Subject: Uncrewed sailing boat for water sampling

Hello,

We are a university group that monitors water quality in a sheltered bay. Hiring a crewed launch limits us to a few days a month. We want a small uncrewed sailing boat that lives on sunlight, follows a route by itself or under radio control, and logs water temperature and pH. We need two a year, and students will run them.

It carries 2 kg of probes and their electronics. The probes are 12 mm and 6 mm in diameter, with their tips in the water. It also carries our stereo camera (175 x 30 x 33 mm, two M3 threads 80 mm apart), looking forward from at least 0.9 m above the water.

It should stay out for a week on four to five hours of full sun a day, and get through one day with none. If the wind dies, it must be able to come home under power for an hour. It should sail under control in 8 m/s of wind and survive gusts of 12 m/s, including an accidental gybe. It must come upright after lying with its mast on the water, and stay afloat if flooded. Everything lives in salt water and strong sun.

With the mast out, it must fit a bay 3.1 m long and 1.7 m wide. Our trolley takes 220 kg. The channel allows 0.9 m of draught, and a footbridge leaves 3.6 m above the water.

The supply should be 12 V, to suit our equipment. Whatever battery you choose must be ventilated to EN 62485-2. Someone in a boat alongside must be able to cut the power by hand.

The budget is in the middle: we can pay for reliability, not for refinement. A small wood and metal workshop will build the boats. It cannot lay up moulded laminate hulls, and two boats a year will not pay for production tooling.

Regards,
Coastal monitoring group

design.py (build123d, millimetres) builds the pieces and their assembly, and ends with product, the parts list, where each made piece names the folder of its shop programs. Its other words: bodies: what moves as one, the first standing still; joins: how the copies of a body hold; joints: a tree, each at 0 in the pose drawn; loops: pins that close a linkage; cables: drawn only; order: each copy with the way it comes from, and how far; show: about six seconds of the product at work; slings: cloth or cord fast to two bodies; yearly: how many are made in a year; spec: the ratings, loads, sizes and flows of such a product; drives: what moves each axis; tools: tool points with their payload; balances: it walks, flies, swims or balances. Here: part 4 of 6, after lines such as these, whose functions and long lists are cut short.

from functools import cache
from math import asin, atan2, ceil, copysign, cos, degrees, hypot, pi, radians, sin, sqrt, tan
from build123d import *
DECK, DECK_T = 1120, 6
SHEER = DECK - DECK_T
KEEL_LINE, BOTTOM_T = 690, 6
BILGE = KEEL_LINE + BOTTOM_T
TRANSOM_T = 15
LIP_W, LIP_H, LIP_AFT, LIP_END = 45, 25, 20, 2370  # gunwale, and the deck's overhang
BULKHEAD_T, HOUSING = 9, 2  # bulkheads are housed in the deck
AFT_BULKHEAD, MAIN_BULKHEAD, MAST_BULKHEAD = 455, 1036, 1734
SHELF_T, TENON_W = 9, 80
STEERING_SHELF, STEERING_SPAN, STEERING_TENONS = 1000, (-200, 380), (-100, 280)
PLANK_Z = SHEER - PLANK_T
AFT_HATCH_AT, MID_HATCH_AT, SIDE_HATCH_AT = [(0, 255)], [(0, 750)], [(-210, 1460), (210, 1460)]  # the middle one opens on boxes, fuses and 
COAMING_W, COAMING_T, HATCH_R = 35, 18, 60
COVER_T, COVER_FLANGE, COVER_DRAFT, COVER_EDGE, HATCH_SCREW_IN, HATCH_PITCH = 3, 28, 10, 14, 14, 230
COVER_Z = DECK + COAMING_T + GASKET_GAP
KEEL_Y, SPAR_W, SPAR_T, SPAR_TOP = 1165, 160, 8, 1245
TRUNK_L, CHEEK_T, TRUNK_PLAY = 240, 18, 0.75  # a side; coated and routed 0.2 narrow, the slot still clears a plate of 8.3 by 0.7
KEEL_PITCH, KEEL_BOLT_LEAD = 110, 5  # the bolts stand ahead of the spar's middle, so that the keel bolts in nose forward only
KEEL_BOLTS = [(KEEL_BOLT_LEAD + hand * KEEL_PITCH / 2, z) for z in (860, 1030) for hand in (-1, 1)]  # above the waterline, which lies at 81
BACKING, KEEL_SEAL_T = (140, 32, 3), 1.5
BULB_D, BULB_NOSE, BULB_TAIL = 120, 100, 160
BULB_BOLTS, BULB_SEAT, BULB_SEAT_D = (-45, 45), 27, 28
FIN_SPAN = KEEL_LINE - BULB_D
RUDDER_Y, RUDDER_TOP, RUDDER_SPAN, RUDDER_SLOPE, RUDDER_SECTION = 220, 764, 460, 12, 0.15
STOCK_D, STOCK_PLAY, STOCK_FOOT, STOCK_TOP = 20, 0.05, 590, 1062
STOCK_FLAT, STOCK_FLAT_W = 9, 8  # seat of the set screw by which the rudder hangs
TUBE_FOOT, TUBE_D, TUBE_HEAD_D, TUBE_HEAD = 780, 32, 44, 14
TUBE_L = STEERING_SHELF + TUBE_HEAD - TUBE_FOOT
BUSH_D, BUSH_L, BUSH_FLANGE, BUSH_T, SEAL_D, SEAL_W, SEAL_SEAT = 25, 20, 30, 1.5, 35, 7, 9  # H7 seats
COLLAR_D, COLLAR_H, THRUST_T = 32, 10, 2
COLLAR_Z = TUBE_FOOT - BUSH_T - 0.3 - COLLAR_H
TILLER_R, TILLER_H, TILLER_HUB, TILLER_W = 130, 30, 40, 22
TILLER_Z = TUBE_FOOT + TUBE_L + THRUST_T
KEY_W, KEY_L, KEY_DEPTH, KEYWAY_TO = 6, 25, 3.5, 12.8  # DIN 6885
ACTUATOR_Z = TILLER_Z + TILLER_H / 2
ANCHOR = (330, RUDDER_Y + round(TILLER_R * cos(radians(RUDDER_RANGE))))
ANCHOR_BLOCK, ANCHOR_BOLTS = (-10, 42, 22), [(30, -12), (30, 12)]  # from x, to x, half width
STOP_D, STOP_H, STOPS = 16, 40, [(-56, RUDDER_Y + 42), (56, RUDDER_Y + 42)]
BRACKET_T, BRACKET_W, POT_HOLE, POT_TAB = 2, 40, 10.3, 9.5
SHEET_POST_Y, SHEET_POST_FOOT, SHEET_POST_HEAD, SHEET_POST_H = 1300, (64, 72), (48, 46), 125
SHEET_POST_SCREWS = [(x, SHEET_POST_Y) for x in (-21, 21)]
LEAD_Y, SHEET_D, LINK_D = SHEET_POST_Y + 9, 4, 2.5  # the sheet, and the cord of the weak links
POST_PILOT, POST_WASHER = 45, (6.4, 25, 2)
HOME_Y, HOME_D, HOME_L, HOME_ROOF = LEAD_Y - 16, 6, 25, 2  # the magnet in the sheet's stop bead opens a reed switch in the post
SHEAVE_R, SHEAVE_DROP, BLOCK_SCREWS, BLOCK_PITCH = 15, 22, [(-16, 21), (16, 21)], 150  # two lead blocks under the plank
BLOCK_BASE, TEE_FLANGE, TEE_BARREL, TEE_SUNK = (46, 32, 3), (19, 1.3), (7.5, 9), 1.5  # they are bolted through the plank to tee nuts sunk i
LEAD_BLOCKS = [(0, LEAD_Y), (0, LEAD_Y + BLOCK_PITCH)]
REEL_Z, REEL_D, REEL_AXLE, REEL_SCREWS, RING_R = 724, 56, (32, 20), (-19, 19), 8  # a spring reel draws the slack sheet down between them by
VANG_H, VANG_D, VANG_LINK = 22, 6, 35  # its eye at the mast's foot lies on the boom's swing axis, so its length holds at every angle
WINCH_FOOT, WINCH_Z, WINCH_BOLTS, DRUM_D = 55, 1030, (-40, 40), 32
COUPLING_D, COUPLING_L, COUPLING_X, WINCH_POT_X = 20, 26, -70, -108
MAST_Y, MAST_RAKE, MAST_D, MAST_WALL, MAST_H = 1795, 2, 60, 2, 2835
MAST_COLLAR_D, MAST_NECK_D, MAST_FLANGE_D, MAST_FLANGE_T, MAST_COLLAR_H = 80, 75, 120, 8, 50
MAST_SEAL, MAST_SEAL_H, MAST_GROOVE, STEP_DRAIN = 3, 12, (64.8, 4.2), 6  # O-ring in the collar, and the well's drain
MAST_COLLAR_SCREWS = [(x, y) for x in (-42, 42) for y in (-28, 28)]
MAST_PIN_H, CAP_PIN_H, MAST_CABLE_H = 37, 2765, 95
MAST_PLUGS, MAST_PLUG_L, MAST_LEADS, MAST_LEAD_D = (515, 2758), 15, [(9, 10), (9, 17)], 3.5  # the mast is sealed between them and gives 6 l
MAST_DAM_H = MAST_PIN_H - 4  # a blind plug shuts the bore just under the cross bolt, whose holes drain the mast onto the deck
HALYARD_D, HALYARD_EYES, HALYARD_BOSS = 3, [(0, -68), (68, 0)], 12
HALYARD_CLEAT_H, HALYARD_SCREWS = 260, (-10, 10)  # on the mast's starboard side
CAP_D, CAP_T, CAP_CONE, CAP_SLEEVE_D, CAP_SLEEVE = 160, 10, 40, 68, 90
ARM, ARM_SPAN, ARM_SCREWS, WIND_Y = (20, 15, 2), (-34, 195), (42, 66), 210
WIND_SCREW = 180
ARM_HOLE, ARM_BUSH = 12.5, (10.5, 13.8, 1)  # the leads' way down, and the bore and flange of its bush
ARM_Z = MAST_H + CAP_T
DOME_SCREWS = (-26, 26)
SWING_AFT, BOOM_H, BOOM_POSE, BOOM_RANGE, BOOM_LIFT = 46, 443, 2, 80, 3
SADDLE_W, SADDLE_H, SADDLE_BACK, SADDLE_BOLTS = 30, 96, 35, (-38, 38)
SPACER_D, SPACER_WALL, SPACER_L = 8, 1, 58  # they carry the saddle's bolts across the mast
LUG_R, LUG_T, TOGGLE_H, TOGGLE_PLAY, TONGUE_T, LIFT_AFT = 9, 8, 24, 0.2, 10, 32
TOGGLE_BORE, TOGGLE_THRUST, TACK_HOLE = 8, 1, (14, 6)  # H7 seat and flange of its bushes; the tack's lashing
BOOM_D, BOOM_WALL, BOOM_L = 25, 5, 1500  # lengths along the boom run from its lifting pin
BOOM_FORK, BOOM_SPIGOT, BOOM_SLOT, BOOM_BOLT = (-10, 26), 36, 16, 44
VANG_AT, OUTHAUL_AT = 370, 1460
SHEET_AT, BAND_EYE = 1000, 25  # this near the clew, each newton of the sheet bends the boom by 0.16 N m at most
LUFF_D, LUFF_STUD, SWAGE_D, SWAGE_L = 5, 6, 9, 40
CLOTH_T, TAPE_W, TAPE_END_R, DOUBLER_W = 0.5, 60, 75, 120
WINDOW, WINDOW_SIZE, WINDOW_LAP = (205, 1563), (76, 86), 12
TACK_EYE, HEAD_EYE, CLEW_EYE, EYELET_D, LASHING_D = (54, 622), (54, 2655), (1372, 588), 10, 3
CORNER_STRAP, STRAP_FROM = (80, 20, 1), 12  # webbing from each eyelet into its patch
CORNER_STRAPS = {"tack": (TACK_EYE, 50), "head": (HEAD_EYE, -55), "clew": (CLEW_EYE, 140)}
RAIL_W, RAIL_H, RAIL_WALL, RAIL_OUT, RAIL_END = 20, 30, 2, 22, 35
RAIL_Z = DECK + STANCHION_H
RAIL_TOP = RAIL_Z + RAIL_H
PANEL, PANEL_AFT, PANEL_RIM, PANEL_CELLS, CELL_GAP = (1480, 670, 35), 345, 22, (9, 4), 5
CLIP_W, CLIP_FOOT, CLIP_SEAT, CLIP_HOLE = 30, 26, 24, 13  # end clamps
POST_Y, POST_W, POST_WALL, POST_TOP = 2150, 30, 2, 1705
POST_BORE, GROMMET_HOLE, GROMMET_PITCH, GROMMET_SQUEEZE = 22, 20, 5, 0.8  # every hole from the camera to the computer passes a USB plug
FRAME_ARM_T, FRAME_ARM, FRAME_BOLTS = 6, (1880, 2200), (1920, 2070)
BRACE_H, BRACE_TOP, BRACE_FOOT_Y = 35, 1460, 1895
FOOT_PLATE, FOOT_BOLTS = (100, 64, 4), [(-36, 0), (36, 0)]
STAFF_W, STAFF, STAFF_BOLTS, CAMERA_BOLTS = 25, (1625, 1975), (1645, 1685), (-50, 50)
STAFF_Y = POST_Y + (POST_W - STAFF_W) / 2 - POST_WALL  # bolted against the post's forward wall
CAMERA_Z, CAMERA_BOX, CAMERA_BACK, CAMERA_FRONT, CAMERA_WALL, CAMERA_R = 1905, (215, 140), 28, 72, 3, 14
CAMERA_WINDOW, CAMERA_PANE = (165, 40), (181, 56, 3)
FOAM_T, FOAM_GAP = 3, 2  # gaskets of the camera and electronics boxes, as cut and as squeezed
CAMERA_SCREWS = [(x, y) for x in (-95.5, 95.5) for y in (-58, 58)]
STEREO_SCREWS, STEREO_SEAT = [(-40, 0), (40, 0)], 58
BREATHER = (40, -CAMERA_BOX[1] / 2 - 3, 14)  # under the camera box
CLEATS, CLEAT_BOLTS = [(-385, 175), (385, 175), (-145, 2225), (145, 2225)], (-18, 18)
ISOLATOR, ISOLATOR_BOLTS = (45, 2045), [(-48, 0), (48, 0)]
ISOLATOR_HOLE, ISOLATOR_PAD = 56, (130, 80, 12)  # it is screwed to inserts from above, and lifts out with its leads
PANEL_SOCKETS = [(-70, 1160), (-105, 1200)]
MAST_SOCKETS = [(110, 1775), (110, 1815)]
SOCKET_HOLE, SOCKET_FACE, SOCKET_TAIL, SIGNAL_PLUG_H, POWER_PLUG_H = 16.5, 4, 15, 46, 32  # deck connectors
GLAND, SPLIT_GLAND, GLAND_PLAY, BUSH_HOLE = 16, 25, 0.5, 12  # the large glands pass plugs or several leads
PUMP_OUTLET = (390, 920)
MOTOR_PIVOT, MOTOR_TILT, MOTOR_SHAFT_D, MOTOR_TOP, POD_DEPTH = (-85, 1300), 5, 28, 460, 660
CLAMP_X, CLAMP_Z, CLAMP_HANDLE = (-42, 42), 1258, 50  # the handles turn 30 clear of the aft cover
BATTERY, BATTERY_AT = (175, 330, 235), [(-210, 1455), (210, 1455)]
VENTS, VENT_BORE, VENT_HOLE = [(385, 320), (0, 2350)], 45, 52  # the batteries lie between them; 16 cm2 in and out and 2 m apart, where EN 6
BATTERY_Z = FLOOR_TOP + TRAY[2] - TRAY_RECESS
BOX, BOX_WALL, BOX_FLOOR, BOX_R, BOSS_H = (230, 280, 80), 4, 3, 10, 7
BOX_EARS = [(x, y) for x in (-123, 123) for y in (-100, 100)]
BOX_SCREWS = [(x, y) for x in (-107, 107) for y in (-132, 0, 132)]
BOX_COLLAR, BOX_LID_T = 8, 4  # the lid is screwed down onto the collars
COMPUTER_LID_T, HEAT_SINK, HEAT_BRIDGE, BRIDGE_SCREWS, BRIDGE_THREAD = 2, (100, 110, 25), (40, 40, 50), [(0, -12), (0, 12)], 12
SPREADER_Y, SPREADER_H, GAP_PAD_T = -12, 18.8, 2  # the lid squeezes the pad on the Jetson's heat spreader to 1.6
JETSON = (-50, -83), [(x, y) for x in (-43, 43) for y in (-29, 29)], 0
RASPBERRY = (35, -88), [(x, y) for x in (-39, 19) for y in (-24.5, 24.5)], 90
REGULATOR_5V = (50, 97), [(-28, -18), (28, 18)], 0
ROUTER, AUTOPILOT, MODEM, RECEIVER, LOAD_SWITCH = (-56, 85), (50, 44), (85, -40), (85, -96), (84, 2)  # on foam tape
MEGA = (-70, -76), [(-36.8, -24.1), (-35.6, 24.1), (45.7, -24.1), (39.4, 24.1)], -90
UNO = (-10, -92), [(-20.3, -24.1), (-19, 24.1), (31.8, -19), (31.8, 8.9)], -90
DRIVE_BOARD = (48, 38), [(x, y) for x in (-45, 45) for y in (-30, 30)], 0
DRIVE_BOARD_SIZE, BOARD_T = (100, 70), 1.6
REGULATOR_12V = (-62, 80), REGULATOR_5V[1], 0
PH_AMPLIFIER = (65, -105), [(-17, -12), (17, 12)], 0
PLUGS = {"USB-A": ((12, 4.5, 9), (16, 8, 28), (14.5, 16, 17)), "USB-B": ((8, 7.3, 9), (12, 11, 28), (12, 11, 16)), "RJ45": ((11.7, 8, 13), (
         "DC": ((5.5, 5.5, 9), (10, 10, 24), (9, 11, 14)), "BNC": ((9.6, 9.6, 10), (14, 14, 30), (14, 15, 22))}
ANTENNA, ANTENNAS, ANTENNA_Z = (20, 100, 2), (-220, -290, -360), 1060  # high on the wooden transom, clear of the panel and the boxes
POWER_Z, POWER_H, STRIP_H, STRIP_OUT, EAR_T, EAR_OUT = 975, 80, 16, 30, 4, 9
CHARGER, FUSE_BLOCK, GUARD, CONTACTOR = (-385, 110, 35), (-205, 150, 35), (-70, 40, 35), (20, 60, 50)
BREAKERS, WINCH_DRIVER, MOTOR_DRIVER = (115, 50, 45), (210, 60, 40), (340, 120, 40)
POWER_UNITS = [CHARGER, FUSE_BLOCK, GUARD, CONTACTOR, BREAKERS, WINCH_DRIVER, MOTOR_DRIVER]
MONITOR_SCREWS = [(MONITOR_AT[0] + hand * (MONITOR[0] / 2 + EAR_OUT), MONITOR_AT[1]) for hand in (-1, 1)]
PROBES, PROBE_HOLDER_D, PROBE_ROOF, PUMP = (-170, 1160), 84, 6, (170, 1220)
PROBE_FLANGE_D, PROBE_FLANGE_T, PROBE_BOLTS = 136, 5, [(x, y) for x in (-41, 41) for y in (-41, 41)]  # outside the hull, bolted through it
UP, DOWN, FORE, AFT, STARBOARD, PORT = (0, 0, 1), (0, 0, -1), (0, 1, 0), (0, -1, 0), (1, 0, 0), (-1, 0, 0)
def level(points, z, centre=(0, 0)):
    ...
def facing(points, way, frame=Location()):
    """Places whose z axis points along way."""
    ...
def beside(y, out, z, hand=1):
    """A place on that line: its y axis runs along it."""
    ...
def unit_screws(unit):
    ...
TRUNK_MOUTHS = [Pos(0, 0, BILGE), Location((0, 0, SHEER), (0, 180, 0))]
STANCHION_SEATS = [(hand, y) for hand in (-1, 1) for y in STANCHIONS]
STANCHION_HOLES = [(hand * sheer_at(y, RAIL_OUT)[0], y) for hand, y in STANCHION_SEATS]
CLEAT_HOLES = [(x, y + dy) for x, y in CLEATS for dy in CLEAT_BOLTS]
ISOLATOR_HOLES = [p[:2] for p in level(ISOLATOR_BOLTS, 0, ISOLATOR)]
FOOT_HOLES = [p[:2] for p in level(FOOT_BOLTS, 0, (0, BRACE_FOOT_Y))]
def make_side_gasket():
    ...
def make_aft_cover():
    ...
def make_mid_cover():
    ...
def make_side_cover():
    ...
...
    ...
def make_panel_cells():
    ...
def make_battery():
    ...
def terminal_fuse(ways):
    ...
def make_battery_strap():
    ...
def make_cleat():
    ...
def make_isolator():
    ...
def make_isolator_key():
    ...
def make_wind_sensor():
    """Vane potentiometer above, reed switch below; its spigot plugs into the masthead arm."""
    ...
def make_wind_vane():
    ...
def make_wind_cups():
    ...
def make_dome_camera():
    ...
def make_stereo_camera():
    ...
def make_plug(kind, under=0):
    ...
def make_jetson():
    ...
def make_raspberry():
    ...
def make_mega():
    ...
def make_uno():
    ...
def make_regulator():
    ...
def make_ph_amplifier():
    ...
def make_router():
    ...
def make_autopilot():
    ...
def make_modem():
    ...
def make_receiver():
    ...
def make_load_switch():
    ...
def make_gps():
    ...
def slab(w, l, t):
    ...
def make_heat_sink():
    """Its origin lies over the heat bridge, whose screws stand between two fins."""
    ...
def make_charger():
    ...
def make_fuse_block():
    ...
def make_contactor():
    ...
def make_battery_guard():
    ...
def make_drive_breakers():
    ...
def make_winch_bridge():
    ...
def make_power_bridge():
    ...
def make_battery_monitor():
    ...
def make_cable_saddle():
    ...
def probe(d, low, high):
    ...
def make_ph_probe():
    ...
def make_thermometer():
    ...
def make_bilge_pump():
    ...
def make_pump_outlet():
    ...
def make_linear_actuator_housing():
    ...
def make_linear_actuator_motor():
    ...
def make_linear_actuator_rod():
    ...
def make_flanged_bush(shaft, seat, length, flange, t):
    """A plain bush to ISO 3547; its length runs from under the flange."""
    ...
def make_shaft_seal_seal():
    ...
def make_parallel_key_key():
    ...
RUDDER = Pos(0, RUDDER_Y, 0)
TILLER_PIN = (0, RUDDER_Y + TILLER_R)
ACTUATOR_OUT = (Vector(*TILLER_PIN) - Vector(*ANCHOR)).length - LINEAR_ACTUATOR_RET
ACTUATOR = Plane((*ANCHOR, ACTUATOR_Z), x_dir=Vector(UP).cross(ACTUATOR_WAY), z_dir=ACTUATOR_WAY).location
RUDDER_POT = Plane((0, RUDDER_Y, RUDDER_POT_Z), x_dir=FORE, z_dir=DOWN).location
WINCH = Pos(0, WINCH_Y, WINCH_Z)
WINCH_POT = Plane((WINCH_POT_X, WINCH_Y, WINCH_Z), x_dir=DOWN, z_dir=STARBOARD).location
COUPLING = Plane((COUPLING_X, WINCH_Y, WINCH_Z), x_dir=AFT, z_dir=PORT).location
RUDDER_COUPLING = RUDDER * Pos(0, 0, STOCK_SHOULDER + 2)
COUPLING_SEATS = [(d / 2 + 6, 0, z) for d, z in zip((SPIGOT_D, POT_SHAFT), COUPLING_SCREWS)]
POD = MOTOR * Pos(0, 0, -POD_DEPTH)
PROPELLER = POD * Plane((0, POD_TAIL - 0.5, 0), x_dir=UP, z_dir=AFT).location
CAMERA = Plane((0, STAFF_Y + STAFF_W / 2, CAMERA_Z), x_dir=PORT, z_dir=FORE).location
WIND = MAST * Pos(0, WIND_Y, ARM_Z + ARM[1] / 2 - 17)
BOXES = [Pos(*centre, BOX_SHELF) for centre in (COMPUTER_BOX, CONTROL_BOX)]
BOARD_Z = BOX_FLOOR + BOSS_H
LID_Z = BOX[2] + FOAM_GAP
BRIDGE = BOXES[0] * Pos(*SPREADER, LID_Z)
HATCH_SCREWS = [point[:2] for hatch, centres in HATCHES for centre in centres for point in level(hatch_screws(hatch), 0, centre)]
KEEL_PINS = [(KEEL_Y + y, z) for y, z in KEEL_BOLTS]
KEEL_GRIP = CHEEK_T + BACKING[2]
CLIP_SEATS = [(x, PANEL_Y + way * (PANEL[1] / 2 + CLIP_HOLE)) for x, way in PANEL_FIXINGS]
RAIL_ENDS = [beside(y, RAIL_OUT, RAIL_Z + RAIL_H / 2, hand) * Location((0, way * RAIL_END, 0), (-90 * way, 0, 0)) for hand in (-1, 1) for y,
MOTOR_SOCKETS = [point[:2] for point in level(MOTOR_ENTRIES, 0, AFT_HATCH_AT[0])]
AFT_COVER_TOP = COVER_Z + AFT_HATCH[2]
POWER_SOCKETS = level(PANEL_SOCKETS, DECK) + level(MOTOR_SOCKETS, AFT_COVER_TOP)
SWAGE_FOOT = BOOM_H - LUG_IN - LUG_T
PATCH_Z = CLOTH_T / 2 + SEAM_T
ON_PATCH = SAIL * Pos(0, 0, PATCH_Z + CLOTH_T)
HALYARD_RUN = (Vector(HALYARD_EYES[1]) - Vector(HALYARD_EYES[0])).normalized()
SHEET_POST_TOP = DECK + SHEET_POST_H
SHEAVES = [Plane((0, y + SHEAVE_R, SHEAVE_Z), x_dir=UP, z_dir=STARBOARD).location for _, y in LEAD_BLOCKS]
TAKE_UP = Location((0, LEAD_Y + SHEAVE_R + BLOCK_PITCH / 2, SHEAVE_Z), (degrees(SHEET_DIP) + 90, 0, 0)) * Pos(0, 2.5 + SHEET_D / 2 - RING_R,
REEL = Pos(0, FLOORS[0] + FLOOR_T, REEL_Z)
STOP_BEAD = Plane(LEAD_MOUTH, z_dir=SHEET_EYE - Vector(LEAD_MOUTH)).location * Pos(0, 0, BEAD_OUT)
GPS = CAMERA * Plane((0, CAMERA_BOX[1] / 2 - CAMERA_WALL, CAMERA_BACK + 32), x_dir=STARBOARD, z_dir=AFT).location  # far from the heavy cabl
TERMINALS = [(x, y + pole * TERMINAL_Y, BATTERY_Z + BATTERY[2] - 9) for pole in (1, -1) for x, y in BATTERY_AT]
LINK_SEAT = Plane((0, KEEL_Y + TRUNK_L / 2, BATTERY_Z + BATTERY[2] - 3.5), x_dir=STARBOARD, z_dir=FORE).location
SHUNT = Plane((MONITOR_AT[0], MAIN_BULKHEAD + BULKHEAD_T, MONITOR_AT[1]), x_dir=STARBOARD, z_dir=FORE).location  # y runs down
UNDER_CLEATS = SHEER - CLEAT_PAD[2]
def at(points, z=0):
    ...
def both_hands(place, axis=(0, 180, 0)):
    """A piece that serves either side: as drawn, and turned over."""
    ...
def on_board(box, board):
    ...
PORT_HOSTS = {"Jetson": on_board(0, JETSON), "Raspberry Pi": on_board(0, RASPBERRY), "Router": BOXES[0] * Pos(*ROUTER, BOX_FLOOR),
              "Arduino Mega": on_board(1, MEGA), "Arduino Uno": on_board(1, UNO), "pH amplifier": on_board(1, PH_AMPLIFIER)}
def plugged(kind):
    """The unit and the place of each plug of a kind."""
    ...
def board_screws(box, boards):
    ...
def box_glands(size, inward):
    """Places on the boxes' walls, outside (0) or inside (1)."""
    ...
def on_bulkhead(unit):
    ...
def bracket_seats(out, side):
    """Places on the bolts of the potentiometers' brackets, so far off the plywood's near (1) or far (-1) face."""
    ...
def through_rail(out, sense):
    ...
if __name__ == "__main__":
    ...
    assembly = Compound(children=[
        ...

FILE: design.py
        *[place * make_side_gasket() for place in at(SIDE_HATCH_AT, DECK + COAMING_T)],  # Side gasket
        *[place * make_aft_cover() for place in at(AFT_HATCH_AT, COVER_Z)],  # Aft cover
        *[place * make_mid_cover() for place in at(MID_HATCH_AT, COVER_Z)],  # Mid cover
        *[place * make_side_cover() for place in at(SIDE_HATCH_AT, COVER_Z)],  # Side cover
        *[place * make_wood_insert() for place in at(HATCH_SCREWS, COVER_Z)],  # Hatch insert
        *[place * button_screw(5, 16) for place in at(HATCH_SCREWS, COVER_Z + COVER_T)],  # Hatch screw
        Pos(0, KEEL_Y, 0) * make_keel_spar(),  # Keel spar-1
        *[Pos(0, KEEL_Y, 0) * mouth * make_keel_bedding() for mouth in TRUNK_MOUTHS],  # Keel bedding
        *[place * make_fin_half() for place in both_hands(Pos(0, KEEL_Y, BULB_D + FIN_SPAN / 2))],  # Fin half
        *[place * make_bulb_half() for place in both_hands(Pos(0, KEEL_Y, BULB_D / 2))],  # Bulb half
        *[place * socket_screw(10, 80) for place in facing([(BULB_SEAT, KEEL_Y + y, BULB_D / 2) for y in BULB_BOLTS], STARBOARD)],  # Bulb bolt
        *[place * lock_nut(10) for place in facing([(-BULB_SEAT, KEEL_Y + y, BULB_D / 2) for y in BULB_BOLTS], PORT)],  # Bulb nut
        *[place * make_anode() for place in facing([(-BULB_SEAT - HEADS[10][2] - 3, KEEL_Y + y, BULB_D / 2) for y in BULB_BOLTS], PORT)],  # Anode
        *[place * make_backing_plate() for place in [Plane((hand * CHEEK_T, KEEL_Y + KEEL_BOLT_LEAD, z), x_dir=FORE, z_dir=(hand, 0, 0)).location for hand in (1, -1) for _, z in KEEL_BOLTS[::2]]],  # Backing plate
        *[place * washer(10.7, 16, KEEL_SEAL_T) for place in [place for hand in (1, -1) for place in facing([(hand * KEEL_GRIP, y, z) for y, z in KEEL_PINS], (hand, 0, 0))]],  # Keel seal
        *[place * hex_bolt(10, 60) for place in facing([(KEEL_GRIP + KEEL_SEAL_T, y, z) for y, z in KEEL_PINS], STARBOARD)],  # Keel bolt
        *[place * lock_nut(10) for place in facing([(-KEEL_GRIP - KEEL_SEAL_T, y, z) for y, z in KEEL_PINS], PORT)],  # Keel nut
        Pos(0, KEEL_Y, DECK) * make_trunk_cap(),  # Trunk cap-1
        RUDDER * Pos(0, 0, TUBE_FOOT) * make_rudder_tube(),  # Rudder tube-1
        *[place * make_rudder_bush() for place in facing([(0, RUDDER_Y, TUBE_FOOT)], DOWN) + facing([(0, RUDDER_Y, TUBE_FOOT + TUBE_L - SEAL_SEAT)], UP)],  # Rudder bush
        *[place * make_shaft_seal_seal() for place in facing([(0, RUDDER_Y, TUBE_FOOT + TUBE_L - 0.2)], DOWN)],  # Rudder seal
        RUDDER * Pos(0, 0, TILLER_Z - THRUST_T) * make_thrust_washer(),  # Thrust washer-1
        RUDDER * make_rudder_stock(),  # Rudder stock-1
        RUDDER * make_starboard_blade(),  # Starboard blade-1
        RUDDER * make_port_blade(),  # Port blade-1
        RUDDER * Pos(0, 0, COLLAR_Z) * make_stock_collar(),  # Stock collar-1
        *[place * set_screw(5, 6) for place in facing([(STOCK_R + 6, RUDDER_Y, COLLAR_Z + COLLAR_H / 2)], STARBOARD)],  # Collar screw
        Plane((STOCK_D / 2 - KEY_DEPTH, RUDDER_Y, ACTUATOR_Z), x_dir=UP, z_dir=STARBOARD).location * make_parallel_key_key(),  # Tiller key-1
        RUDDER * Pos(0, 0, TILLER_Z) * make_tiller(),  # Tiller-1
        *[place * set_screw(6, 12) for place in facing([(-STOCK_FLAT - 12, RUDDER_Y, ACTUATOR_Z)], PORT)],  # Tiller screw
        *[place * shoulder_screw(30) for place in at([TILLER_PIN], TILLER_Z + TILLER_H)],  # Tiller pin
        *[place * lock_nut(5) for place in facing([(*TILLER_PIN, TILLER_Z)], DOWN)],  # Tiller pin nut
        Pos(*ANCHOR, STEERING_SHELF) * make_actuator_anchor(),  # Actuator anchor-1
        *[place * shoulder_screw(30) for place in at([ANCHOR], TILLER_Z + TILLER_H)],  # Anchor pin
        *[place * socket_screw(6, 65) for place in facing(level(ANCHOR_BOLTS, STEERING_SHELF + ANCHOR_H, ANCHOR), UP)],  # Anchor bolt
        *[place * make_tiller_stop() for place in at(STOPS, STEERING_SHELF)],  # Tiller stop
        *[place * socket_screw(6, 65) for place in at(STOPS, STEERING_SHELF + STOP_H)],  # Stop bolt
        *[place * washer(*LARGE[6]) for place in facing(level(ANCHOR_BOLTS, STEERING_SHELF - SHELF_T, ANCHOR) + level(STOPS, STEERING_SHELF - SHELF_T), DOWN)],  # Shelf washer
        *[place * lock_nut(6) for place in facing(level(ANCHOR_BOLTS, STEERING_SHELF - SHELF_T - 1.6, ANCHOR) + level(STOPS, STEERING_SHELF - SHELF_T - 1.6), DOWN)],  # Shelf nut
        ACTUATOR * make_linear_actuator_housing(),  # Actuator housing-1
        ACTUATOR * make_linear_actuator_motor(),  # Actuator motor-1
        ACTUATOR * Pos(0, 0, ACTUATOR_OUT) * make_linear_actuator_rod(),  # Actuator rod-1
        RUDDER * Pos(0, 0, STEERING_SHELF) * make_rudder_pot_bracket(),  # Rudder pot bracket-1
        RUDDER_COUPLING * make_coupling(),  # Rudder coupling-1
        RUDDER_POT * make_pot(14),  # Rudder pot-1
        RUDDER_POT * make_pot_shaft(),  # Rudder pot shaft-1
        *[place * make_pot_nut() for place in [RUDDER_POT, WINCH_POT]],  # Pot nut
        *[place * set_screw(3, 6) for place in facing(COUPLING_SEATS, STARBOARD, RUDDER_COUPLING)],  # Pot screw
        WINCH * make_winch(),  # Winch-1
        WINCH * Rot(0, 90, 0) * make_winch_drum(),  # Winch drum-1
        *[place * washer(*LARGE[8]) for place in facing([(x, MAST_BULKHEAD + BULKHEAD_T, WINCH_Z) for x in WINCH_BOLTS], FORE)],  # Winch washer
        *[place * hex_bolt(8, 25) for place in facing([(x, MAST_BULKHEAD + BULKHEAD_T + LARGE[8][2], WINCH_Z) for x in WINCH_BOLTS], FORE)],  # Winch bolt
        COUPLING * make_coupling(),  # Winch coupling-1
        *[place * set_screw(3, 6) for place in facing(COUPLING_SEATS, STARBOARD, COUPLING)],  # Coupling screw
        Plane((WINCH_POT_X + BRACKET_T / 2, MAST_BULKHEAD, WINCH_Z), x_dir=DOWN, z_dir=AFT).location * make_winch_pot_bracket(),  # Winch pot bracket-1
        *[place * socket_screw(4, 20) for place in bracket_seats(BRACKET_T, 1)],  # Bracket bolt
        *[place * washer(*LARGE[4]) for place in bracket_seats(0, -1)],  # Bracket washer
        *[place * lock_nut(4) for place in bracket_seats(LARGE[4][2], -1)],  # Bracket nut
        WINCH_POT * make_pot(25),  # Winch pot-1
        WINCH_POT * make_pot_shaft(),  # Winch pot shaft-1
        *[place * make_lead_block() for place in at(LEAD_BLOCKS, PLANK_Z)],  # Lead block
        *[place * make_sheave() for place in SHEAVES],  # Sheave
        *[place * socket_screw(6, 12) for centre in LEAD_BLOCKS for place in facing(level(BLOCK_SCREWS, PLANK_Z - BLOCK_BASE[2], centre), DOWN)],  # Block screw
        *[place * make_tee_nut() for centre in LEAD_BLOCKS for place in facing(level(BLOCK_SCREWS, SHEER - TEE_SUNK, centre), UP)],  # Block nut
        REEL * make_take_up_reel(),  # Take-up reel-1
        *[place * tapping_screw(4.2, 16) for place in facing([(x, 2, 0) for x in REEL_SCREWS], FORE, REEL)],  # Reel screw
        TAKE_UP * make_ring(RING_R, 5),  # Take-up ring-1
        STOP_BEAD * make_stop_bead(),  # Stop bead-1
        Pos(0, HOME_Y, SHEET_POST_TOP - HOME_ROOF - HOME_L) * probe(HOME_D, 0, HOME_L),  # Home switch-1
        Pos(0, SHEET_POST_Y, DECK) * make_sheet_post(),  # Sheet post-1
        *[place * tapping_screw(6.3, 60) for place in facing(level(SHEET_POST_SCREWS, PLANK_Z - POST_WASHER[2]), DOWN)],  # Post screw
        Pos(0, LEAD_Y, SHEET_POST_TOP) * make_sheet_lead(),  # Sheet lead-1
        Pos(0, MAST_Y, DECK) * make_mast_step(),  # Mast step-1
        MAST * make_mast_tube(),  # Mast tube-1
        Pos(0, MAST_Y, DECK) * make_mast_collar(),  # Mast collar-1
        MAST * Pos(0, 0, MAST_SEAL_H) * make_ring((MAST_D + MAST_SEAL) / 2, MAST_SEAL),  # Mast seal-1
        MAST * Pos(0, 0, VANG_H) * make_band(MAST_NECK_D, 16, SWING_AFT, 0),  # Vang band-1
        *[place * tapping_screw(4.2, 38) for place in facing(level(MAST_COLLAR_SCREWS, DECK + MAST_FLANGE_T, (0, MAST_Y)), UP)],  # Mast collar screw
        MAST * make_mast(),  # Mast-1
        *[place * make_mast_plug() for place in [MAST * Pos(0, 0, h) for h in MAST_PLUGS]],  # Mast plug
        MAST * Pos(0, 0, MAST_DAM_H) * make_mast_dam(),  # Mast dam-1
        *[place * socket_screw(6, 85) for place in facing([(MAST_NECK_D / 2, 0, MAST_PIN_H)], STARBOARD, MAST)],  # Mast bolt
        *[place * socket_screw(6, 80) for place in facing([(-CAP_SLEEVE_D / 2, 0, CAP_PIN_H)], PORT, MAST)],  # Cap bolt
        *[place * lock_nut(6) for place in facing([(-MAST_NECK_D / 2, 0, MAST_PIN_H)], PORT, MAST) + facing([(CAP_SLEEVE_D / 2, 0, CAP_PIN_H)], STARBOARD, MAST)],  # Mast nut
        MAST * Pos(0, 0, MAST_H) * make_masthead_cap(),  # Masthead cap-1
        *[place * make_eye_bolt() for place in [MAST * Plane(point, x_dir=HALYARD_RUN, z_dir=DOWN).location for point in level(HALYARD_EYES, MAST_H - HALYARD_BOSS)]],  # Halyard eye
        *[place * lock_nut(6) for place in facing(level(HALYARD_EYES, ARM_Z), UP, MAST)],  # Halyard nut
        MAST * Pos(MAST_D / 2, 0, HALYARD_CLEAT_H) * make_halyard_cleat(),  # Halyard cleat-1
        *[place * tapping_screw(4.2, 25) for place in facing([(MAST_D / 2 + 13, 0, HALYARD_CLEAT_H + h) for h in HALYARD_SCREWS], STARBOARD, MAST)],  # Halyard screw
        MAST * Pos(0, 0, ARM_Z + ARM[1] / 2) * make_masthead_arm(),  # Masthead arm-1
        MAST * Location((0, ARM_SPAN[0], ARM_Z + ARM[1] / 2), (90, 0, 0)) * make_tube_plug(*ARM, 6),  # Arm plug-1
        MAST * Location((0, 0, ARM_Z), (180, 0, 0)) * make_flanged_bush(ARM_BUSH[0], ARM_HOLE, ARM[2] + 0.5, *ARM_BUSH[1:]),  # Arm bush-1
        *[place * tapping_screw(4.2, 25) for place in facing([(0, y, ARM_Z + ARM[1]) for y in ARM_SCREWS], UP, MAST)],  # Arm screw
        WIND * make_wind_sensor(),  # Wind sensor-1
        WIND * Pos(0, 0, 34) * make_wind_vane(),  # Wind vane-1
        WIND * make_wind_cups(),  # Wind cups-1
        MAST * Pos(0, 0, ARM_Z + ARM[1]) * make_dome_camera(),  # Dome camera-1
        *[place * tapping_screw(2.9, 9.5) for place in facing([(0, y, ARM_Z + ARM[1] + 3) for y in DOME_SCREWS] + [(0, WIND_SCREW, ARM_Z + ARM[1])], UP, MAST)],  # Masthead screw
        MAST * Pos(0, 0, BOOM_H) * make_gooseneck_saddle(),  # Gooseneck saddle-1
        *[place * make_mast_spacer() for place in facing([(0, SPACER_START, BOOM_H + h) for h in SADDLE_BOLTS], FORE, MAST)],  # Mast spacer
        *[place * socket_screw(5, 75) for place in facing([(0, -SADDLE_BACK, BOOM_H + h) for h in SADDLE_BOLTS], AFT, MAST)],  # Saddle bolt
        *[place * lock_nut(5) for place in facing([(0, SPACER_START + SPACER_L, BOOM_H + h) for h in SADDLE_BOLTS], FORE, MAST)],  # Saddle nut
        SWING * Pos(0, 0, BOOM_H) * make_gooseneck_toggle(),  # Gooseneck toggle-1
        *[place * make_flanged_bush(LUFF_STUD + 0.06, TOGGLE_BORE, 9, 12, TOGGLE_THRUST) for hand in (1, -1) for place in facing([(0, 0, BOOM_H + hand * TOGGLE_H / 2)], (0, 0, hand), SWING)],  # Toggle bush
        SWING * make_luff_wire(),  # Luff wire-1
        *[place * washer(*NYLON[6]) for place in facing([(0, 0, SWAGE_FOOT - 0.05)], DOWN, SWING) + facing([(0, 0, ARM_Z + 0.05)], UP, SWING)],  # Luff washer
        *[place * lock_nut(6) for place in facing([(0, 0, SWAGE_FOOT - 1.65)], DOWN, SWING) + facing([(0, 0, ARM_Z + 1.65)], UP, SWING)],  # Luff nut
        SAIL * make_sail(),  # Sail-1
        SAIL * make_luff_sleeve(),  # Luff sleeve-1
        SAIL * Pos(*WINDOW, -1.5 * CLOTH_T) * make_sail_window(),  # Sail window-1
        SAIL * Pos(0, 0, CLOTH_T / 2) * make_seam_tape(),  # Seam tape-1
        SAIL * Pos(0, 0, PATCH_Z) * make_tack_patch(),  # Tack patch-1
        SAIL * Pos(0, 0, PATCH_Z) * make_head_patch(),  # Head patch-1
        SAIL * Pos(0, 0, PATCH_Z) * make_clew_patch(),  # Clew patch-1
        SAIL * Pos(0, 0, PATCH_Z) * make_peak_patch(),  # Peak patch-1
        SAIL * Pos(0, 0, PATCH_Z) * make_lower_tape(),  # Lower tape-1
        SAIL * Pos(0, 0, PATCH_Z) * make_upper_tape(),  # Upper tape-1
        SAIL * Pos(0, 0, PATCH_Z) * make_top_tape(),  # Top tape-1
        SAIL * Pos(0, 0, PATCH_Z) * make_luff_doubler(),  # Luff doubler-1
        ON_PATCH * batten_place("lower")[0] * batten("lower"),  # Lower batten-1
        ON_PATCH * batten_place("upper")[0] * batten("upper"),  # Upper batten-1
        ON_PATCH * batten_place("top")[0] * batten("top"),  # Top batten-1
        ON_PATCH * batten_place("lower")[0] * make_lower_pocket(),  # Lower pocket-1
        ON_PATCH * batten_place("upper")[0] * make_upper_pocket(),  # Upper pocket-1
        ON_PATCH * batten_place("top")[0] * make_top_pocket(),  # Top pocket-1
        *[ON_PATCH * place * make_pocket_end() for place in pocket_ends()],  # Pocket end
        *[ON_PATCH * Location(eye, turn) * Pos(STRAP_FROM + CORNER_STRAP[0] / 2, 0) * slab(*CORNER_STRAP) for eye, turn in CORNER_STRAPS.values()],  # Corner strap
        *[ON_PATCH * Pos(*eye) * make_eyelet() for eye in (TACK_EYE, HEAD_EYE)],  # Luff eyelet
        SAIL * Location(TACK_EYE, degrees(atan2(DOWNHAUL.Y, DOWNHAUL.X))) * make_tack_lashing(),  # Tack lashing-1
        ON_PATCH * Pos(*CLEW_EYE) * make_eyelet(),  # Clew eyelet-1
        SAIL * Location(CLEW_EYE, degrees(atan2(OUTHAUL.Y, OUTHAUL.X))) * make_clew_lashing(),  # Clew lashing-1
        BOOM * make_boom_fork(),  # Boom fork-1
        *[place * shoulder_screw(20) for place in facing([(FORK_FLATS / 2, 0, 0)], STARBOARD, BOOM)],  # Boom pin
        BOOM * make_boom(),  # Boom-1
        *[place * button_screw(5, 35) for place in facing([(0, BOOM_D / 2, BOOM_BOLT)], FORE, BOOM)],  # Boom bolt
        *[place * lock_nut(5) for place in facing([(-FORK_FLATS / 2, 0, 0)], PORT, BOOM) + facing([(0, -BOOM_D / 2, BOOM_BOLT)], AFT, BOOM)],  # Boom nut
        BOOM * Pos(0, 0, BOOM_L) * make_boom_plug(),  # Boom plug-1
        BOOM * Location((0, BOOM_D / 2, OUTHAUL_AT), (-90, 0, 0)) * make_eye_bolt(),  # Boom eye-1
        *[place * lock_nut(6) for place in facing([(0, -BOOM_D / 2, OUTHAUL_AT)], AFT, BOOM)],  # Boom eye nut
        *[place * make_band(BOOM_D, 20, BAND_EYE, 90) for place in [BOOM * Pos(0, 0, z) for z in (VANG_AT, SHEET_AT)]],  # Boom band
        *[place * make_stanchion() for place in [beside(y, RAIL_OUT, DECK, hand) for hand, y in STANCHION_SEATS]],  # Stanchion
        *[place * washer(*LARGE[6]) for place in facing(level(STANCHION_HOLES, SHEER - LIP_H), DOWN)],  # Stanchion washer
        *[place * tapping_screw(6.3, 60) for place in facing(level(STANCHION_HOLES, SHEER - LIP_H - 1.6), DOWN)],  # Stanchion screw
        *[place * make_rail() for place in both_hands(Pos(0, 0, RAIL_Z + RAIL_H / 2))],  # Rail
        *[place * tapping_screw(6.3, 50) for place in at(STANCHION_HOLES, RAIL_TOP)],  # Rail screw
        *[place * make_tube_plug(RAIL_W, RAIL_H, RAIL_WALL, 12) for place in RAIL_ENDS],  # Rail plug
        *[place * make_panel_clamp() for place in [Location((x, PANEL_Y + way * PANEL[1] / 2, RAIL_TOP), (0, 0, 90 + 90 * way)) for x, way in PANEL_FIXINGS]],  # Panel clamp
        *[place * socket_screw(6, 65) for place in at(CLIP_SEATS, RAIL_TOP + CLIP_SEAT)],  # Clip bolt
        *[place * lock_nut(6) for place in facing(level(CLIP_SEATS, RAIL_Z), DOWN)],  # Clip nut
        Pos(0, PANEL_Y, RAIL_TOP) * make_panel_frame(),  # Panel frame-1
        Pos(0, PANEL_Y, RAIL_TOP) * make_panel_cells(),  # Panel cells-1
        *[place * make_frame_arm() for place in both_hands(Pos(0, 0, RAIL_Z + RAIL_H / 2))],  # Frame arm
        Pos(0, POST_Y, RAIL_Z + RAIL_H / 2) * make_crossbar(),  # Crossbar-1
        Pos(0, POST_Y, 0) * make_bow_post(),  # Bow post-1
        Location((0, BRACE_FOOT_Y, DECK + FOOT_PLATE[2]), (-BRACE_LEAN, 0, 0)) * make_post_brace(),  # Post brace-1
        Pos(0, BRACE_FOOT_Y, DECK) * make_brace_foot(),  # Brace foot-1
        *[place * washer(*LARGE[6]) for place in through_rail(RAIL_W / 2, 1)],  # Frame washer
        *[place * button_screw(6, 40) for place in through_rail(RAIL_W / 2 + 1.6, 1)],  # Frame bolt
        *[place * lock_nut(6) for place in through_rail(-RAIL_W / 2 - FRAME_ARM_T - 0.02, -1)],  # Frame nut
        *[place * tapping_screw(6.3, 25) for place in at(FOOT_HOLES, DECK + FOOT_PLATE[2])],  # Foot screw
        *[place * washer(*POST_WASHER) for place in facing(level(SHEET_POST_SCREWS, PLANK_Z), DOWN)],  # Deck washer
        Pos(0, STAFF_Y, 0) * make_camera_staff(),  # Camera staff-1

        Pos(0, STAFF_Y, STAFF[1]) * make_tube_plug(STAFF_W, STAFF_W, POST_WALL, 12),  # Staff plug-1
        *[place * button_screw(5, 35) for place in facing([(0, STAFF_Y - STAFF_W / 2, z) for z in STAFF_BOLTS], AFT)],  # Staff bolt
        *[place * lock_nut(5) for place in facing([(0, POST_Y + POST_W / 2, z) for z in STAFF_BOLTS], FORE)],  # Staff nut
        CAMERA * make_camera_back(),  # Camera back-1
        *[place * button_screw(5, 40) for place in facing([(0, y, -STAFF_W) for y in CAMERA_BOLTS], DOWN, CAMERA)],  # Camera bolt
        *[place * washer(*NYLON[5]) for place in facing([(0, y, CAMERA_WALL + 1) for y in CAMERA_BOLTS], UP, CAMERA)],  # Camera seal
        *[place * lock_nut(5) for place in facing([(0, y, CAMERA_WALL + 1 + NYLON[5][2]) for y in CAMERA_BOLTS], UP, CAMERA)],  # Camera nut
        MAST * Plane((MAST_D / 2, 0, MAST_CABLE_H), x_dir=FORE, z_dir=STARBOARD).location * make_grommet(BUSH_HOLE, MAST_LEAD_D, GROMMET_PITCH),  # Cable bush-1
        *[place * make_grommet(GROMMET_HOLE, 4, GROMMET_PITCH) for place in [CAMERA * Pos(0, 0, CAMERA_WALL + 1), Location((0, POST_Y, RAIL_Z), (180, 0, 0))]],  # Split grommet
        CAMERA * Plane(BREATHER, z_dir=AFT).location * slab(14, 14, 0.4),  # Breather-1
        CAMERA * Pos(0, 0, STEREO_SEAT) * make_stereo_camera(),  # Stereo camera-1
        *[place * washer(*NYLON[3]) for place in facing(level(STEREO_SCREWS, STEREO_SEAT - 5), DOWN, CAMERA)],  # Stereo seal
        *[place * socket_screw(3, 10) for place in facing(level(STEREO_SCREWS, STEREO_SEAT - 5 - NYLON[3][2]), DOWN, CAMERA)],  # Stereo screw
        CAMERA * Pos(0, 0, CAMERA_BACK - FOAM_GAP) * make_camera_gasket(),  # Camera gasket-1
        CAMERA * Pos(0, 0, CAMERA_BACK) * make_camera_front(),  # Camera front-1
        CAMERA * Pos(0, 0, CAMERA_BACK + CAMERA_FRONT - CAMERA_WALL - CAMERA_PANE[2]) * make_camera_pane(),  # Camera pane-1
        *[place * washer(*NYLON[4]) for place in facing(level(CAMERA_SCREWS, 0), DOWN, CAMERA)],  # Case seal
        *[place * tapping_screw(4.2, 38) for place in facing(level(CAMERA_SCREWS, -NYLON[4][2]), DOWN, CAMERA)],  # Camera screw
        *[place * make_cleat() for place in at(CLEATS, DECK)],  # Cleat
        *[place * button_screw(5, 55) for place in at(CLEAT_HOLES, DECK + 27)],  # Cleat bolt
        Pos(*ISOLATOR, DECK) * make_isolator(),  # Isolator-1
        Pos(*ISOLATOR, DECK + 40) * make_isolator_key(),  # Isolator key-1
        *[place * button_screw(5, 20) for place in at(ISOLATOR_HOLES, DECK + 4)],  # Isolator bolt
        *[place * make_wood_insert() for place in facing(level(ISOLATOR_HOLES, SHEER - ISOLATOR_PAD[2]), DOWN)],  # Isolator insert
        *[place * washer(*LARGE[5]) for place in facing(level(CLEAT_HOLES, UNDER_CLEATS), DOWN)],  # Fitting washer
        *[place * lock_nut(5) for place in facing(level(CLEAT_HOLES, UNDER_CLEATS - LARGE[5][2]), DOWN)],  # Fitting nut
        Pos(0, POST_Y, DECK) * make_gland(SPLIT_GLAND, 11),  # Deck gland-1
        *[place * make_gland_nut(SPLIT_GLAND) for place in facing([(0, POST_Y, SHEER)], DOWN)],  # Deck gland nut
        *[place * make_deck_socket() for place in at(MAST_SOCKETS, DECK)],  # Signal socket
        *[place * make_deck_plug(SIGNAL_PLUG_H) for place in at(MAST_SOCKETS, DECK + SOCKET_FACE)],  # Signal plug
        *[Pos(point) * make_deck_socket() for point in POWER_SOCKETS],  # Power socket
        *[Pos(x, y, z + SOCKET_FACE) * make_deck_plug(POWER_PLUG_H) for x, y, z in POWER_SOCKETS],  # Power plug
        *[place * make_gland_nut() for place in facing(level(MAST_SOCKETS + PANEL_SOCKETS, SHEER) + level(MOTOR_SOCKETS, AFT_COVER_TOP - COVER_T), DOWN)],  # Socket nut
        *[place * make_deck_vent() for place in at(VENTS, DECK)],  # Deck vent
        Location() * make_transom_pad(),  # Transom pad-1
        Pos(0, 0, PAD_TOP) * make_motor_bracket(),  # Motor bracket-1
        *[place * make_clamp_screw() for place in [Plane((x, PAD_FACE, CLAMP_Z), x_dir=STARBOARD, z_dir=FORE).location for x in CLAMP_X]],  # Clamp screw
        MOTOR * make_motor_shaft(),  # Motor shaft-1
        MOTOR * Pos(0, 0, MOTOR_TOP) * make_grommet(MOTOR_SHAFT_D - 4, 7, 9),  # Shaft grommet-1
        MOTOR * Pos(0, 0, 42) * make_depth_collar(),  # Depth collar-1
        POD * make_motor_pod(),  # Motor pod-1
        PROPELLER * make_propeller(),  # Propeller-1
        *[place * make_battery() for place in at(BATTERY_AT, BATTERY_Z)],  # Battery
        Pos(TERMINALS[0]) * terminal_fuse(2),  # Port battery fuse-1
        Pos(TERMINALS[1]) * terminal_fuse(1),  # Starboard battery fuse-1
        *[place * hex_bolt(8, 12) for place in [Pos(x, y, z + 2 * (k < 2)) for k, (x, y, z) in enumerate(TERMINALS)]],  # Terminal bolt
        *[place * make_battery_strap() for place in at(BATTERY_AT, BATTERY_Z)],  # Battery strap
        BOXES[0] * make_computer_box(),  # Computer box-1
        BOXES[1] * make_control_box(),  # Control box-1
        *[place * make_box_gasket() for place in [box * Pos(0, 0, BOX[2]) for box in BOXES]],  # Box gasket
        BOXES[1] * Pos(0, 0, LID_Z) * make_box_lid(),  # Box lid-1
        BOXES[0] * Pos(0, 0, LID_Z) * make_computer_lid(),  # Computer lid-1
        BRIDGE * make_heat_bridge(),  # Heat bridge-1
        BOXES[0] * Pos(*SPREADER, BOARD_Z + BOARD_T + SPREADER_H) * slab(*HEAT_BRIDGE[:2], GAP_PAD_T),  # Gap pad-1
        BRIDGE * Pos(0, 0, COMPUTER_LID_T) * make_heat_sink(),  # Heat sink-1
        *[place * socket_screw(4, 16) for place in facing(level(BRIDGE_SCREWS, COMPUTER_LID_T + 4), UP, BRIDGE)],  # Bridge screw
        *[place * tapping_screw(4.2, 16) for place in [box * Pos(x, y, LID_Z + t) for box, t in zip(BOXES, (COMPUTER_LID_T, BOX_LID_T)) for x, y in BOX_SCREWS]],  # Lid screw
        *[place * tapping_screw(4.2, 13) for place in [box * Pos(x, y, EAR_T) for box in BOXES for x, y in BOX_EARS]],  # Box screw
        *[place * make_gland() for place in box_glands(GLAND, 0)],  # Box gland
        *[place * make_gland_nut() for place in box_glands(GLAND, 1)],  # Box gland nut
        *[place * make_gland(SPLIT_GLAND, 11) for place in box_glands(SPLIT_GLAND, 0)],  # Split gland
        *[place * make_gland_nut(SPLIT_GLAND) for place in box_glands(SPLIT_GLAND, 1)],  # Split gland nut
        on_board(0, JETSON) * make_jetson(),  # Jetson-1
        on_board(0, RASPBERRY) * make_raspberry(),  # Raspberry Pi-1
        on_board(0, REGULATOR_5V) * make_regulator(),  # Logic regulator-1
        PORT_HOSTS["Router"] * make_router(),  # Router-1
        BOXES[0] * Pos(*AUTOPILOT, BOX_FLOOR) * make_autopilot(),  # Autopilot-1
        BOXES[0] * Pos(*MODEM, BOX_FLOOR) * make_modem(),  # Radio modem-1
        BOXES[0] * Pos(*RECEIVER, BOX_FLOOR) * make_receiver(),  # Receiver-1
        BOXES[0] * Pos(*LOAD_SWITCH, BOX_FLOOR) * make_load_switch(),  # Load switch-1
        on_board(1, MEGA) * make_mega(),  # Arduino Mega-1
        on_board(1, UNO) * make_uno(),  # Arduino Uno-1
        on_board(1, DRIVE_BOARD) * make_drive_board(),  # Drive board-1
        on_board(1, REGULATOR_12V) * make_regulator(),  # Sensor regulator-1
        on_board(1, PH_AMPLIFIER) * make_ph_amplifier(),  # pH amplifier-1
        *[place * make_plug("USB-A") for _, place in plugged("USB-A")],  # USB-A plug
        *[place * make_plug("USB-B") for _, place in plugged("USB-B")],  # USB-B plug
        *[place * make_plug("RJ45") for _, place in plugged("RJ45")],  # RJ45 plug
        *[place * make_plug("DC") for _, place in plugged("DC")],  # DC plug
        *[place * make_plug("BNC") for _, place in plugged("BNC")],  # BNC plug
        *[Plane((x, TRANSOM_T, ANTENNA_Z), x_dir=STARBOARD, z_dir=FORE).location * slab(*ANTENNA) for x in ANTENNAS],  # Antenna
        *[place * tapping_screw(2.2, 6.5) for place in board_screws(0, [JETSON, RASPBERRY, REGULATOR_5V])],  # Computer screw
        *[place * tapping_screw(2.2, 6.5) for place in board_screws(1, [MEGA, UNO, DRIVE_BOARD, REGULATOR_12V, PH_AMPLIFIER])],  # Control screw
        on_bulkhead(CHARGER) * make_charger(),  # Charge controller-1
        on_bulkhead(FUSE_BLOCK) * make_fuse_block(),  # Fuse block-1
        on_bulkhead(GUARD) * make_battery_guard(),  # Battery guard-1
        on_bulkhead(CONTACTOR) * make_contactor(),  # Contactor-1
        on_bulkhead(BREAKERS) * make_drive_breakers(),  # Drive breakers-1
        on_bulkhead(WINCH_DRIVER) * make_winch_bridge(),  # Winch bridge-1
        on_bulkhead(MOTOR_DRIVER) * make_power_bridge(),  # Power bridge-1
        *[place * tapping_screw(4.2, 13) for place in facing([(x, MAIN_BULKHEAD - EAR_T, z) for unit in POWER_UNITS for x, z in unit_screws(unit)], AFT)],  # Unit screw
        SHUNT * make_battery_monitor(),  # Battery monitor-1
        *[place * tapping_screw(4.2, 13) for place in facing([(x, MAIN_BULKHEAD + BULKHEAD_T + EAR_T, z) for x, z in MONITOR_SCREWS], FORE)],  # Monitor screw
        LINK_SEAT * make_cable_saddle(),  # Cable saddle-1
        GPS * make_gps(),  # GPS-1
        Pos(*PROBES, BILGE) * make_probe_holder(),  # Probe holder-1
        *[place * button_screw(5, 20) for place in facing(level(PROBE_BOLTS, KEEL_LINE - PROBE_FLANGE_T, PROBES), DOWN)],  # Holder bolt
        *[place * washer(*LARGE[5]) for place in facing(level(PROBE_BOLTS, BILGE, PROBES), UP)],  # Holder washer
        *[place * lock_nut(5) for place in facing(level(PROBE_BOLTS, BILGE + LARGE[5][2], PROBES), UP)],  # Holder nut
        Pos(PROBES[0] + THERMOMETER[0], PROBES[1], BILGE + PROBE_ROOF) * make_gland(THERMOMETER[2], THERMOMETER[1]),  # Thermometer gland-1
        *[place * make_gland_nut(THERMOMETER[2]) for place in facing([(PROBES[0] + THERMOMETER[0], PROBES[1], BILGE)], DOWN)],  # Thermometer gland nut
        Pos(PROBES[0] + PH_PROBE[0], PROBES[1], BILGE + PROBE_ROOF) * make_gland(PH_PROBE[2], PH_PROBE[1]),  # pH gland-1
        *[place * make_gland_nut(PH_PROBE[2]) for place in facing([(PROBES[0] + PH_PROBE[0], PROBES[1], BILGE)], DOWN)],  # pH gland nut
        Pos(PROBES[0] + PH_PROBE[0], PROBES[1], BILGE - 45) * make_ph_probe(),  # pH probe-1
        Pos(PROBES[0] + THERMOMETER[0], PROBES[1], BILGE - 40) * make_thermometer(),  # Thermometer-1
        Pos(*PUMP, BILGE) * make_bilge_pump(),  # Bilge pump-1
        Pos(*PUMP_OUTLET, DECK) * make_pump_outlet(),  # Pump outlet-1
    ])

ACTUATOR_NAME = "electric linear actuator 12 V 4 A, 500 N, 25 mm/s, stroke 150, self-locking, with end switches"
WINCH_NAME = "electric winch 3000 lb: DC motor 12 V 0.75 kW, planetary gearbox 153:1, load brake and drum"  # it draws 12 A idle, and 1 A more for each 90 N
MOTOR_NAME = "electric trolling motor 12 V 50 A, 54 lb thrust, with transom bracket"
PANEL_NAME = "solar module 18 V 150 W, 36 cells, 1480 x 670 x 35"
WIND_NAME = "wind speed and direction sensor, 5 V"
RUDDER_POT_NAME = "sealed conductive-plastic potentiometer 10k, IP67, 10 million cycles, shaft 6, M10"
WINCH_POT_NAME = "sealed ten-turn potentiometer 4k7, IP67, shaft 6, M10"
COUPLING_NAME = "helical beam coupling 20 x 26, bores 8 and 6, for two M3 set screws"
ISOLATOR_NAME = "battery isolator switch 12 V 200 A, IP67"
BLOCK_NAME = "upright lead block, 34 mm sheave, working load 3.5 kN, breaking load 7 kN"
SPLIT_GLAND_NAME = "cable gland M25 x 1.5 with long thread and split multi-hole insert, passes plugs to 20 mm, nylon, IP68"
INSERT_NAME = "screw-in insert nut M5, 10 x 12, self-cutting, without flange"
EYE_NAME = "marine eye bolt M6 x 35, stainless A4"


def thread(male, d, pitch, start, end):
    return {"male": male, "d": d, "pitch": pitch, "from": start, "to": end}


def made(folder, material, finish):
    return {"folder": folder, "material": material, "finish": finish}


def standard(name):
    return {"bought": name, "material": "stainless steel 316", "finish": "stainless steel"}


def bought(name, finish, material, grams, **more):
    return {"bought": name, "finish": finish, "material": material, "grams": grams, **more}


def every(name, count, first=1):
    return [f"{name}-{k}" for k in range(first, count + 1)]


def one(*names):
    return [name if name[-1].isdigit() else f"{name}-1" for name in names]


def joined(how, first, *others):
    return [[*one(first, other), how] for other in others]


def way_of(place, way):
    return tuple(round(v, 6) for v in (place * Pos(way)).position - place.position)


def point_of(place, point=(0, 0, 0)):
    return tuple(round(v, 3) for v in (place * Pos(point)).position)


def put(copies, way=None, travel=40, **more):
    step = {"put": one(copies) if isinstance(copies, str) and copies[0] != "@" else [copies] if isinstance(copies, str) else copies, **more}
    return step | {"from": tuple(way), "travel": travel} if way else step


def group(name, *steps):
    return {"group": name, "steps": list(steps)}


def hinge(name, on, moves, place, axis, **more):
    return {"name": name, "type": "hinge", "on": on, "moves": moves, "at": point_of(place), "axis": way_of(place, axis), **more}


FRAMES = ("Transom", "Aft bulkhead", "Main bulkhead", "Keel floor", "Battery floor", "Mast bulkhead", "Stem")
SAIL_PARTS = ("Tack patch", "Head patch", "Clew patch", "Peak patch", "Lower tape", "Upper tape", "Top tape", "Luff doubler")
SAIL_BATTENS = ("Lower batten", "Upper batten", "Top batten")
SAIL_POCKETS = ("Lower pocket", "Upper pocket", "Top pocket")
EYELETS = ["Clew eyelet-1", *every("Luff eyelet", 2)]
CHEEKS = ("Trunk cheek", "Port trunk cheek")
PLUGGED = [(f"{kind} plug-{k + 1}", host, place) for kind in PLUGS for k, (host, place) in enumerate(plugged(kind))]
TO_PORT = way_of(SAIL, UP)

joins = [
    # Epoxy, on bare wood. Chines and sheer are filleted and taped, and hull, fin and rudder sheathed in glass cloth; fillets and cloth are left undrawn
    *joined("glue", "Bottom", *FRAMES, *CHEEKS, "Rudder pad", "Mast step"),
    *joined("glue", "Bottom", "Bilge pump"),  # its strainer is bonded down
    *joined("glue", "Starboard side", *FRAMES, "Starboard gunwale", "Bottom", "Deck"),
    *joined("glue", "Port side", *FRAMES, "Port gunwale", "Bottom", "Deck"),
    *joined("glue", "Deck", "Transom", "Aft bulkhead", "Main bulkhead", "Mast bulkhead", "Stem", "Starboard gunwale", "Port gunwale", *every("Stern lip", 2), *CHEEKS, "Mast partner",
            "King plank", "Aft coaming", "Mid coaming", *every("Side coaming", 2), "Trunk cap", "Pump outlet", "Isolator pad", *every("Cleat pad", 4), *every("Deck vent", 2)),
    *joined("glue", "King plank", "Mast bulkhead", *CHEEKS, *every("Block nut", 4)),
    *[join for cheek in CHEEKS for join in joined("glue", cheek, *every("Keel bedding", 2), "Cable saddle")],
    *joined("glue", "Trunk cheek-1", *every("Backing plate", 2)), *joined("glue", "Port trunk cheek", *every("Backing plate", 4, 3)),
    *joined("glue", "Trunk cheek-1", "Port trunk cheek"),
    *joined("glue", "Main bulkhead", "Box shelf", *CHEEKS, *every("Foam block", 6, 5)),
    *joined("glue", "Mast bulkhead", "Mast partner"),
    *joined("glue", "Foam block-7", "Stem", *every("Foam block", 9, 8)),
    *joined("glue", "Aft bulkhead", "Box shelf", "Steering shelf", *every("Foam block", 4)),
    *joined("glue", "Ledger", "Transom", "Steering shelf"),
    *joined("glue", "Keel floor", *every("Battery tray", 2)),
    *joined("glue", "Battery floor", *every("Battery tray", 2)),
    *joined("glue", "Rudder tube", "Rudder pad", "Steering shelf"),
    *joined("glue", "Mast tube", "Mast step", "Mast collar"),
    *joined("glue", "Transom", "Transom pad"),
    *joined("glue", "Keel spar", *every("Fin half", 2), *every("Bulb half", 2)),  # the bulb is bedded, so that no water stands between iron and steel
    *joined("glue", "Mast", *every("Mast plug", 2), "Mast dam"),
    *joined("glue", "Rudder stock", "Starboard blade", "Port blade"),
    *joined("glue", "Starboard blade", "Port blade"),
    *joined("glue", "Sheet post", "Sheet lead", "Home switch"),
    *joined("glue", "Camera front", "Camera pane"),
    *joined("glue", "Boom", "Boom plug"),
    # What is bolted through deck or bottom is bedded in polyurethane sealant
    *joined("glue", "Bottom", "Probe holder"),
    *joined("glue", "Deck", *every("Cleat", 4), "Isolator", "Sheet post", "Mast collar", "Brace foot"),
    # Double-sided foam tape
    *joined("glue", "Computer box", "Router", "Autopilot", "Radio modem", "Receiver", "Load switch"), *joined("glue", "Camera front", "GPS"),
    # Self-adhesive
    *joined("glue", "Transom", *every("Antenna", 3)), *joined("glue", "Camera back", "Breather"), *joined("glue", "Jetson", "Gap pad"),
    # Each gland's cap nut squeezes its rubber insert onto the probe, and lets it go again
    *joined("crimp", "pH gland", "pH probe"), *joined("crimp", "Thermometer gland", "Thermometer"),
    *joined("clamp", "Boom", *every("Boom band", 2)), *joined("clamp", "Mast collar", "Vang band"), *joined("clamp", "Panel frame", *every("Panel clamp", 4)),
    *joined("press", "Rudder tube", *every("Rudder bush", 2), "Rudder seal"),
    *joined("press", "Gooseneck toggle", *every("Toggle bush", 2)), *joined("press", "Mast collar", "Mast seal"),
    *joined("press", "Mast", "Cable bush"), *joined("press", "Camera back", "Split grommet-1"), *joined("press", "Crossbar", "Split grommet-2"),
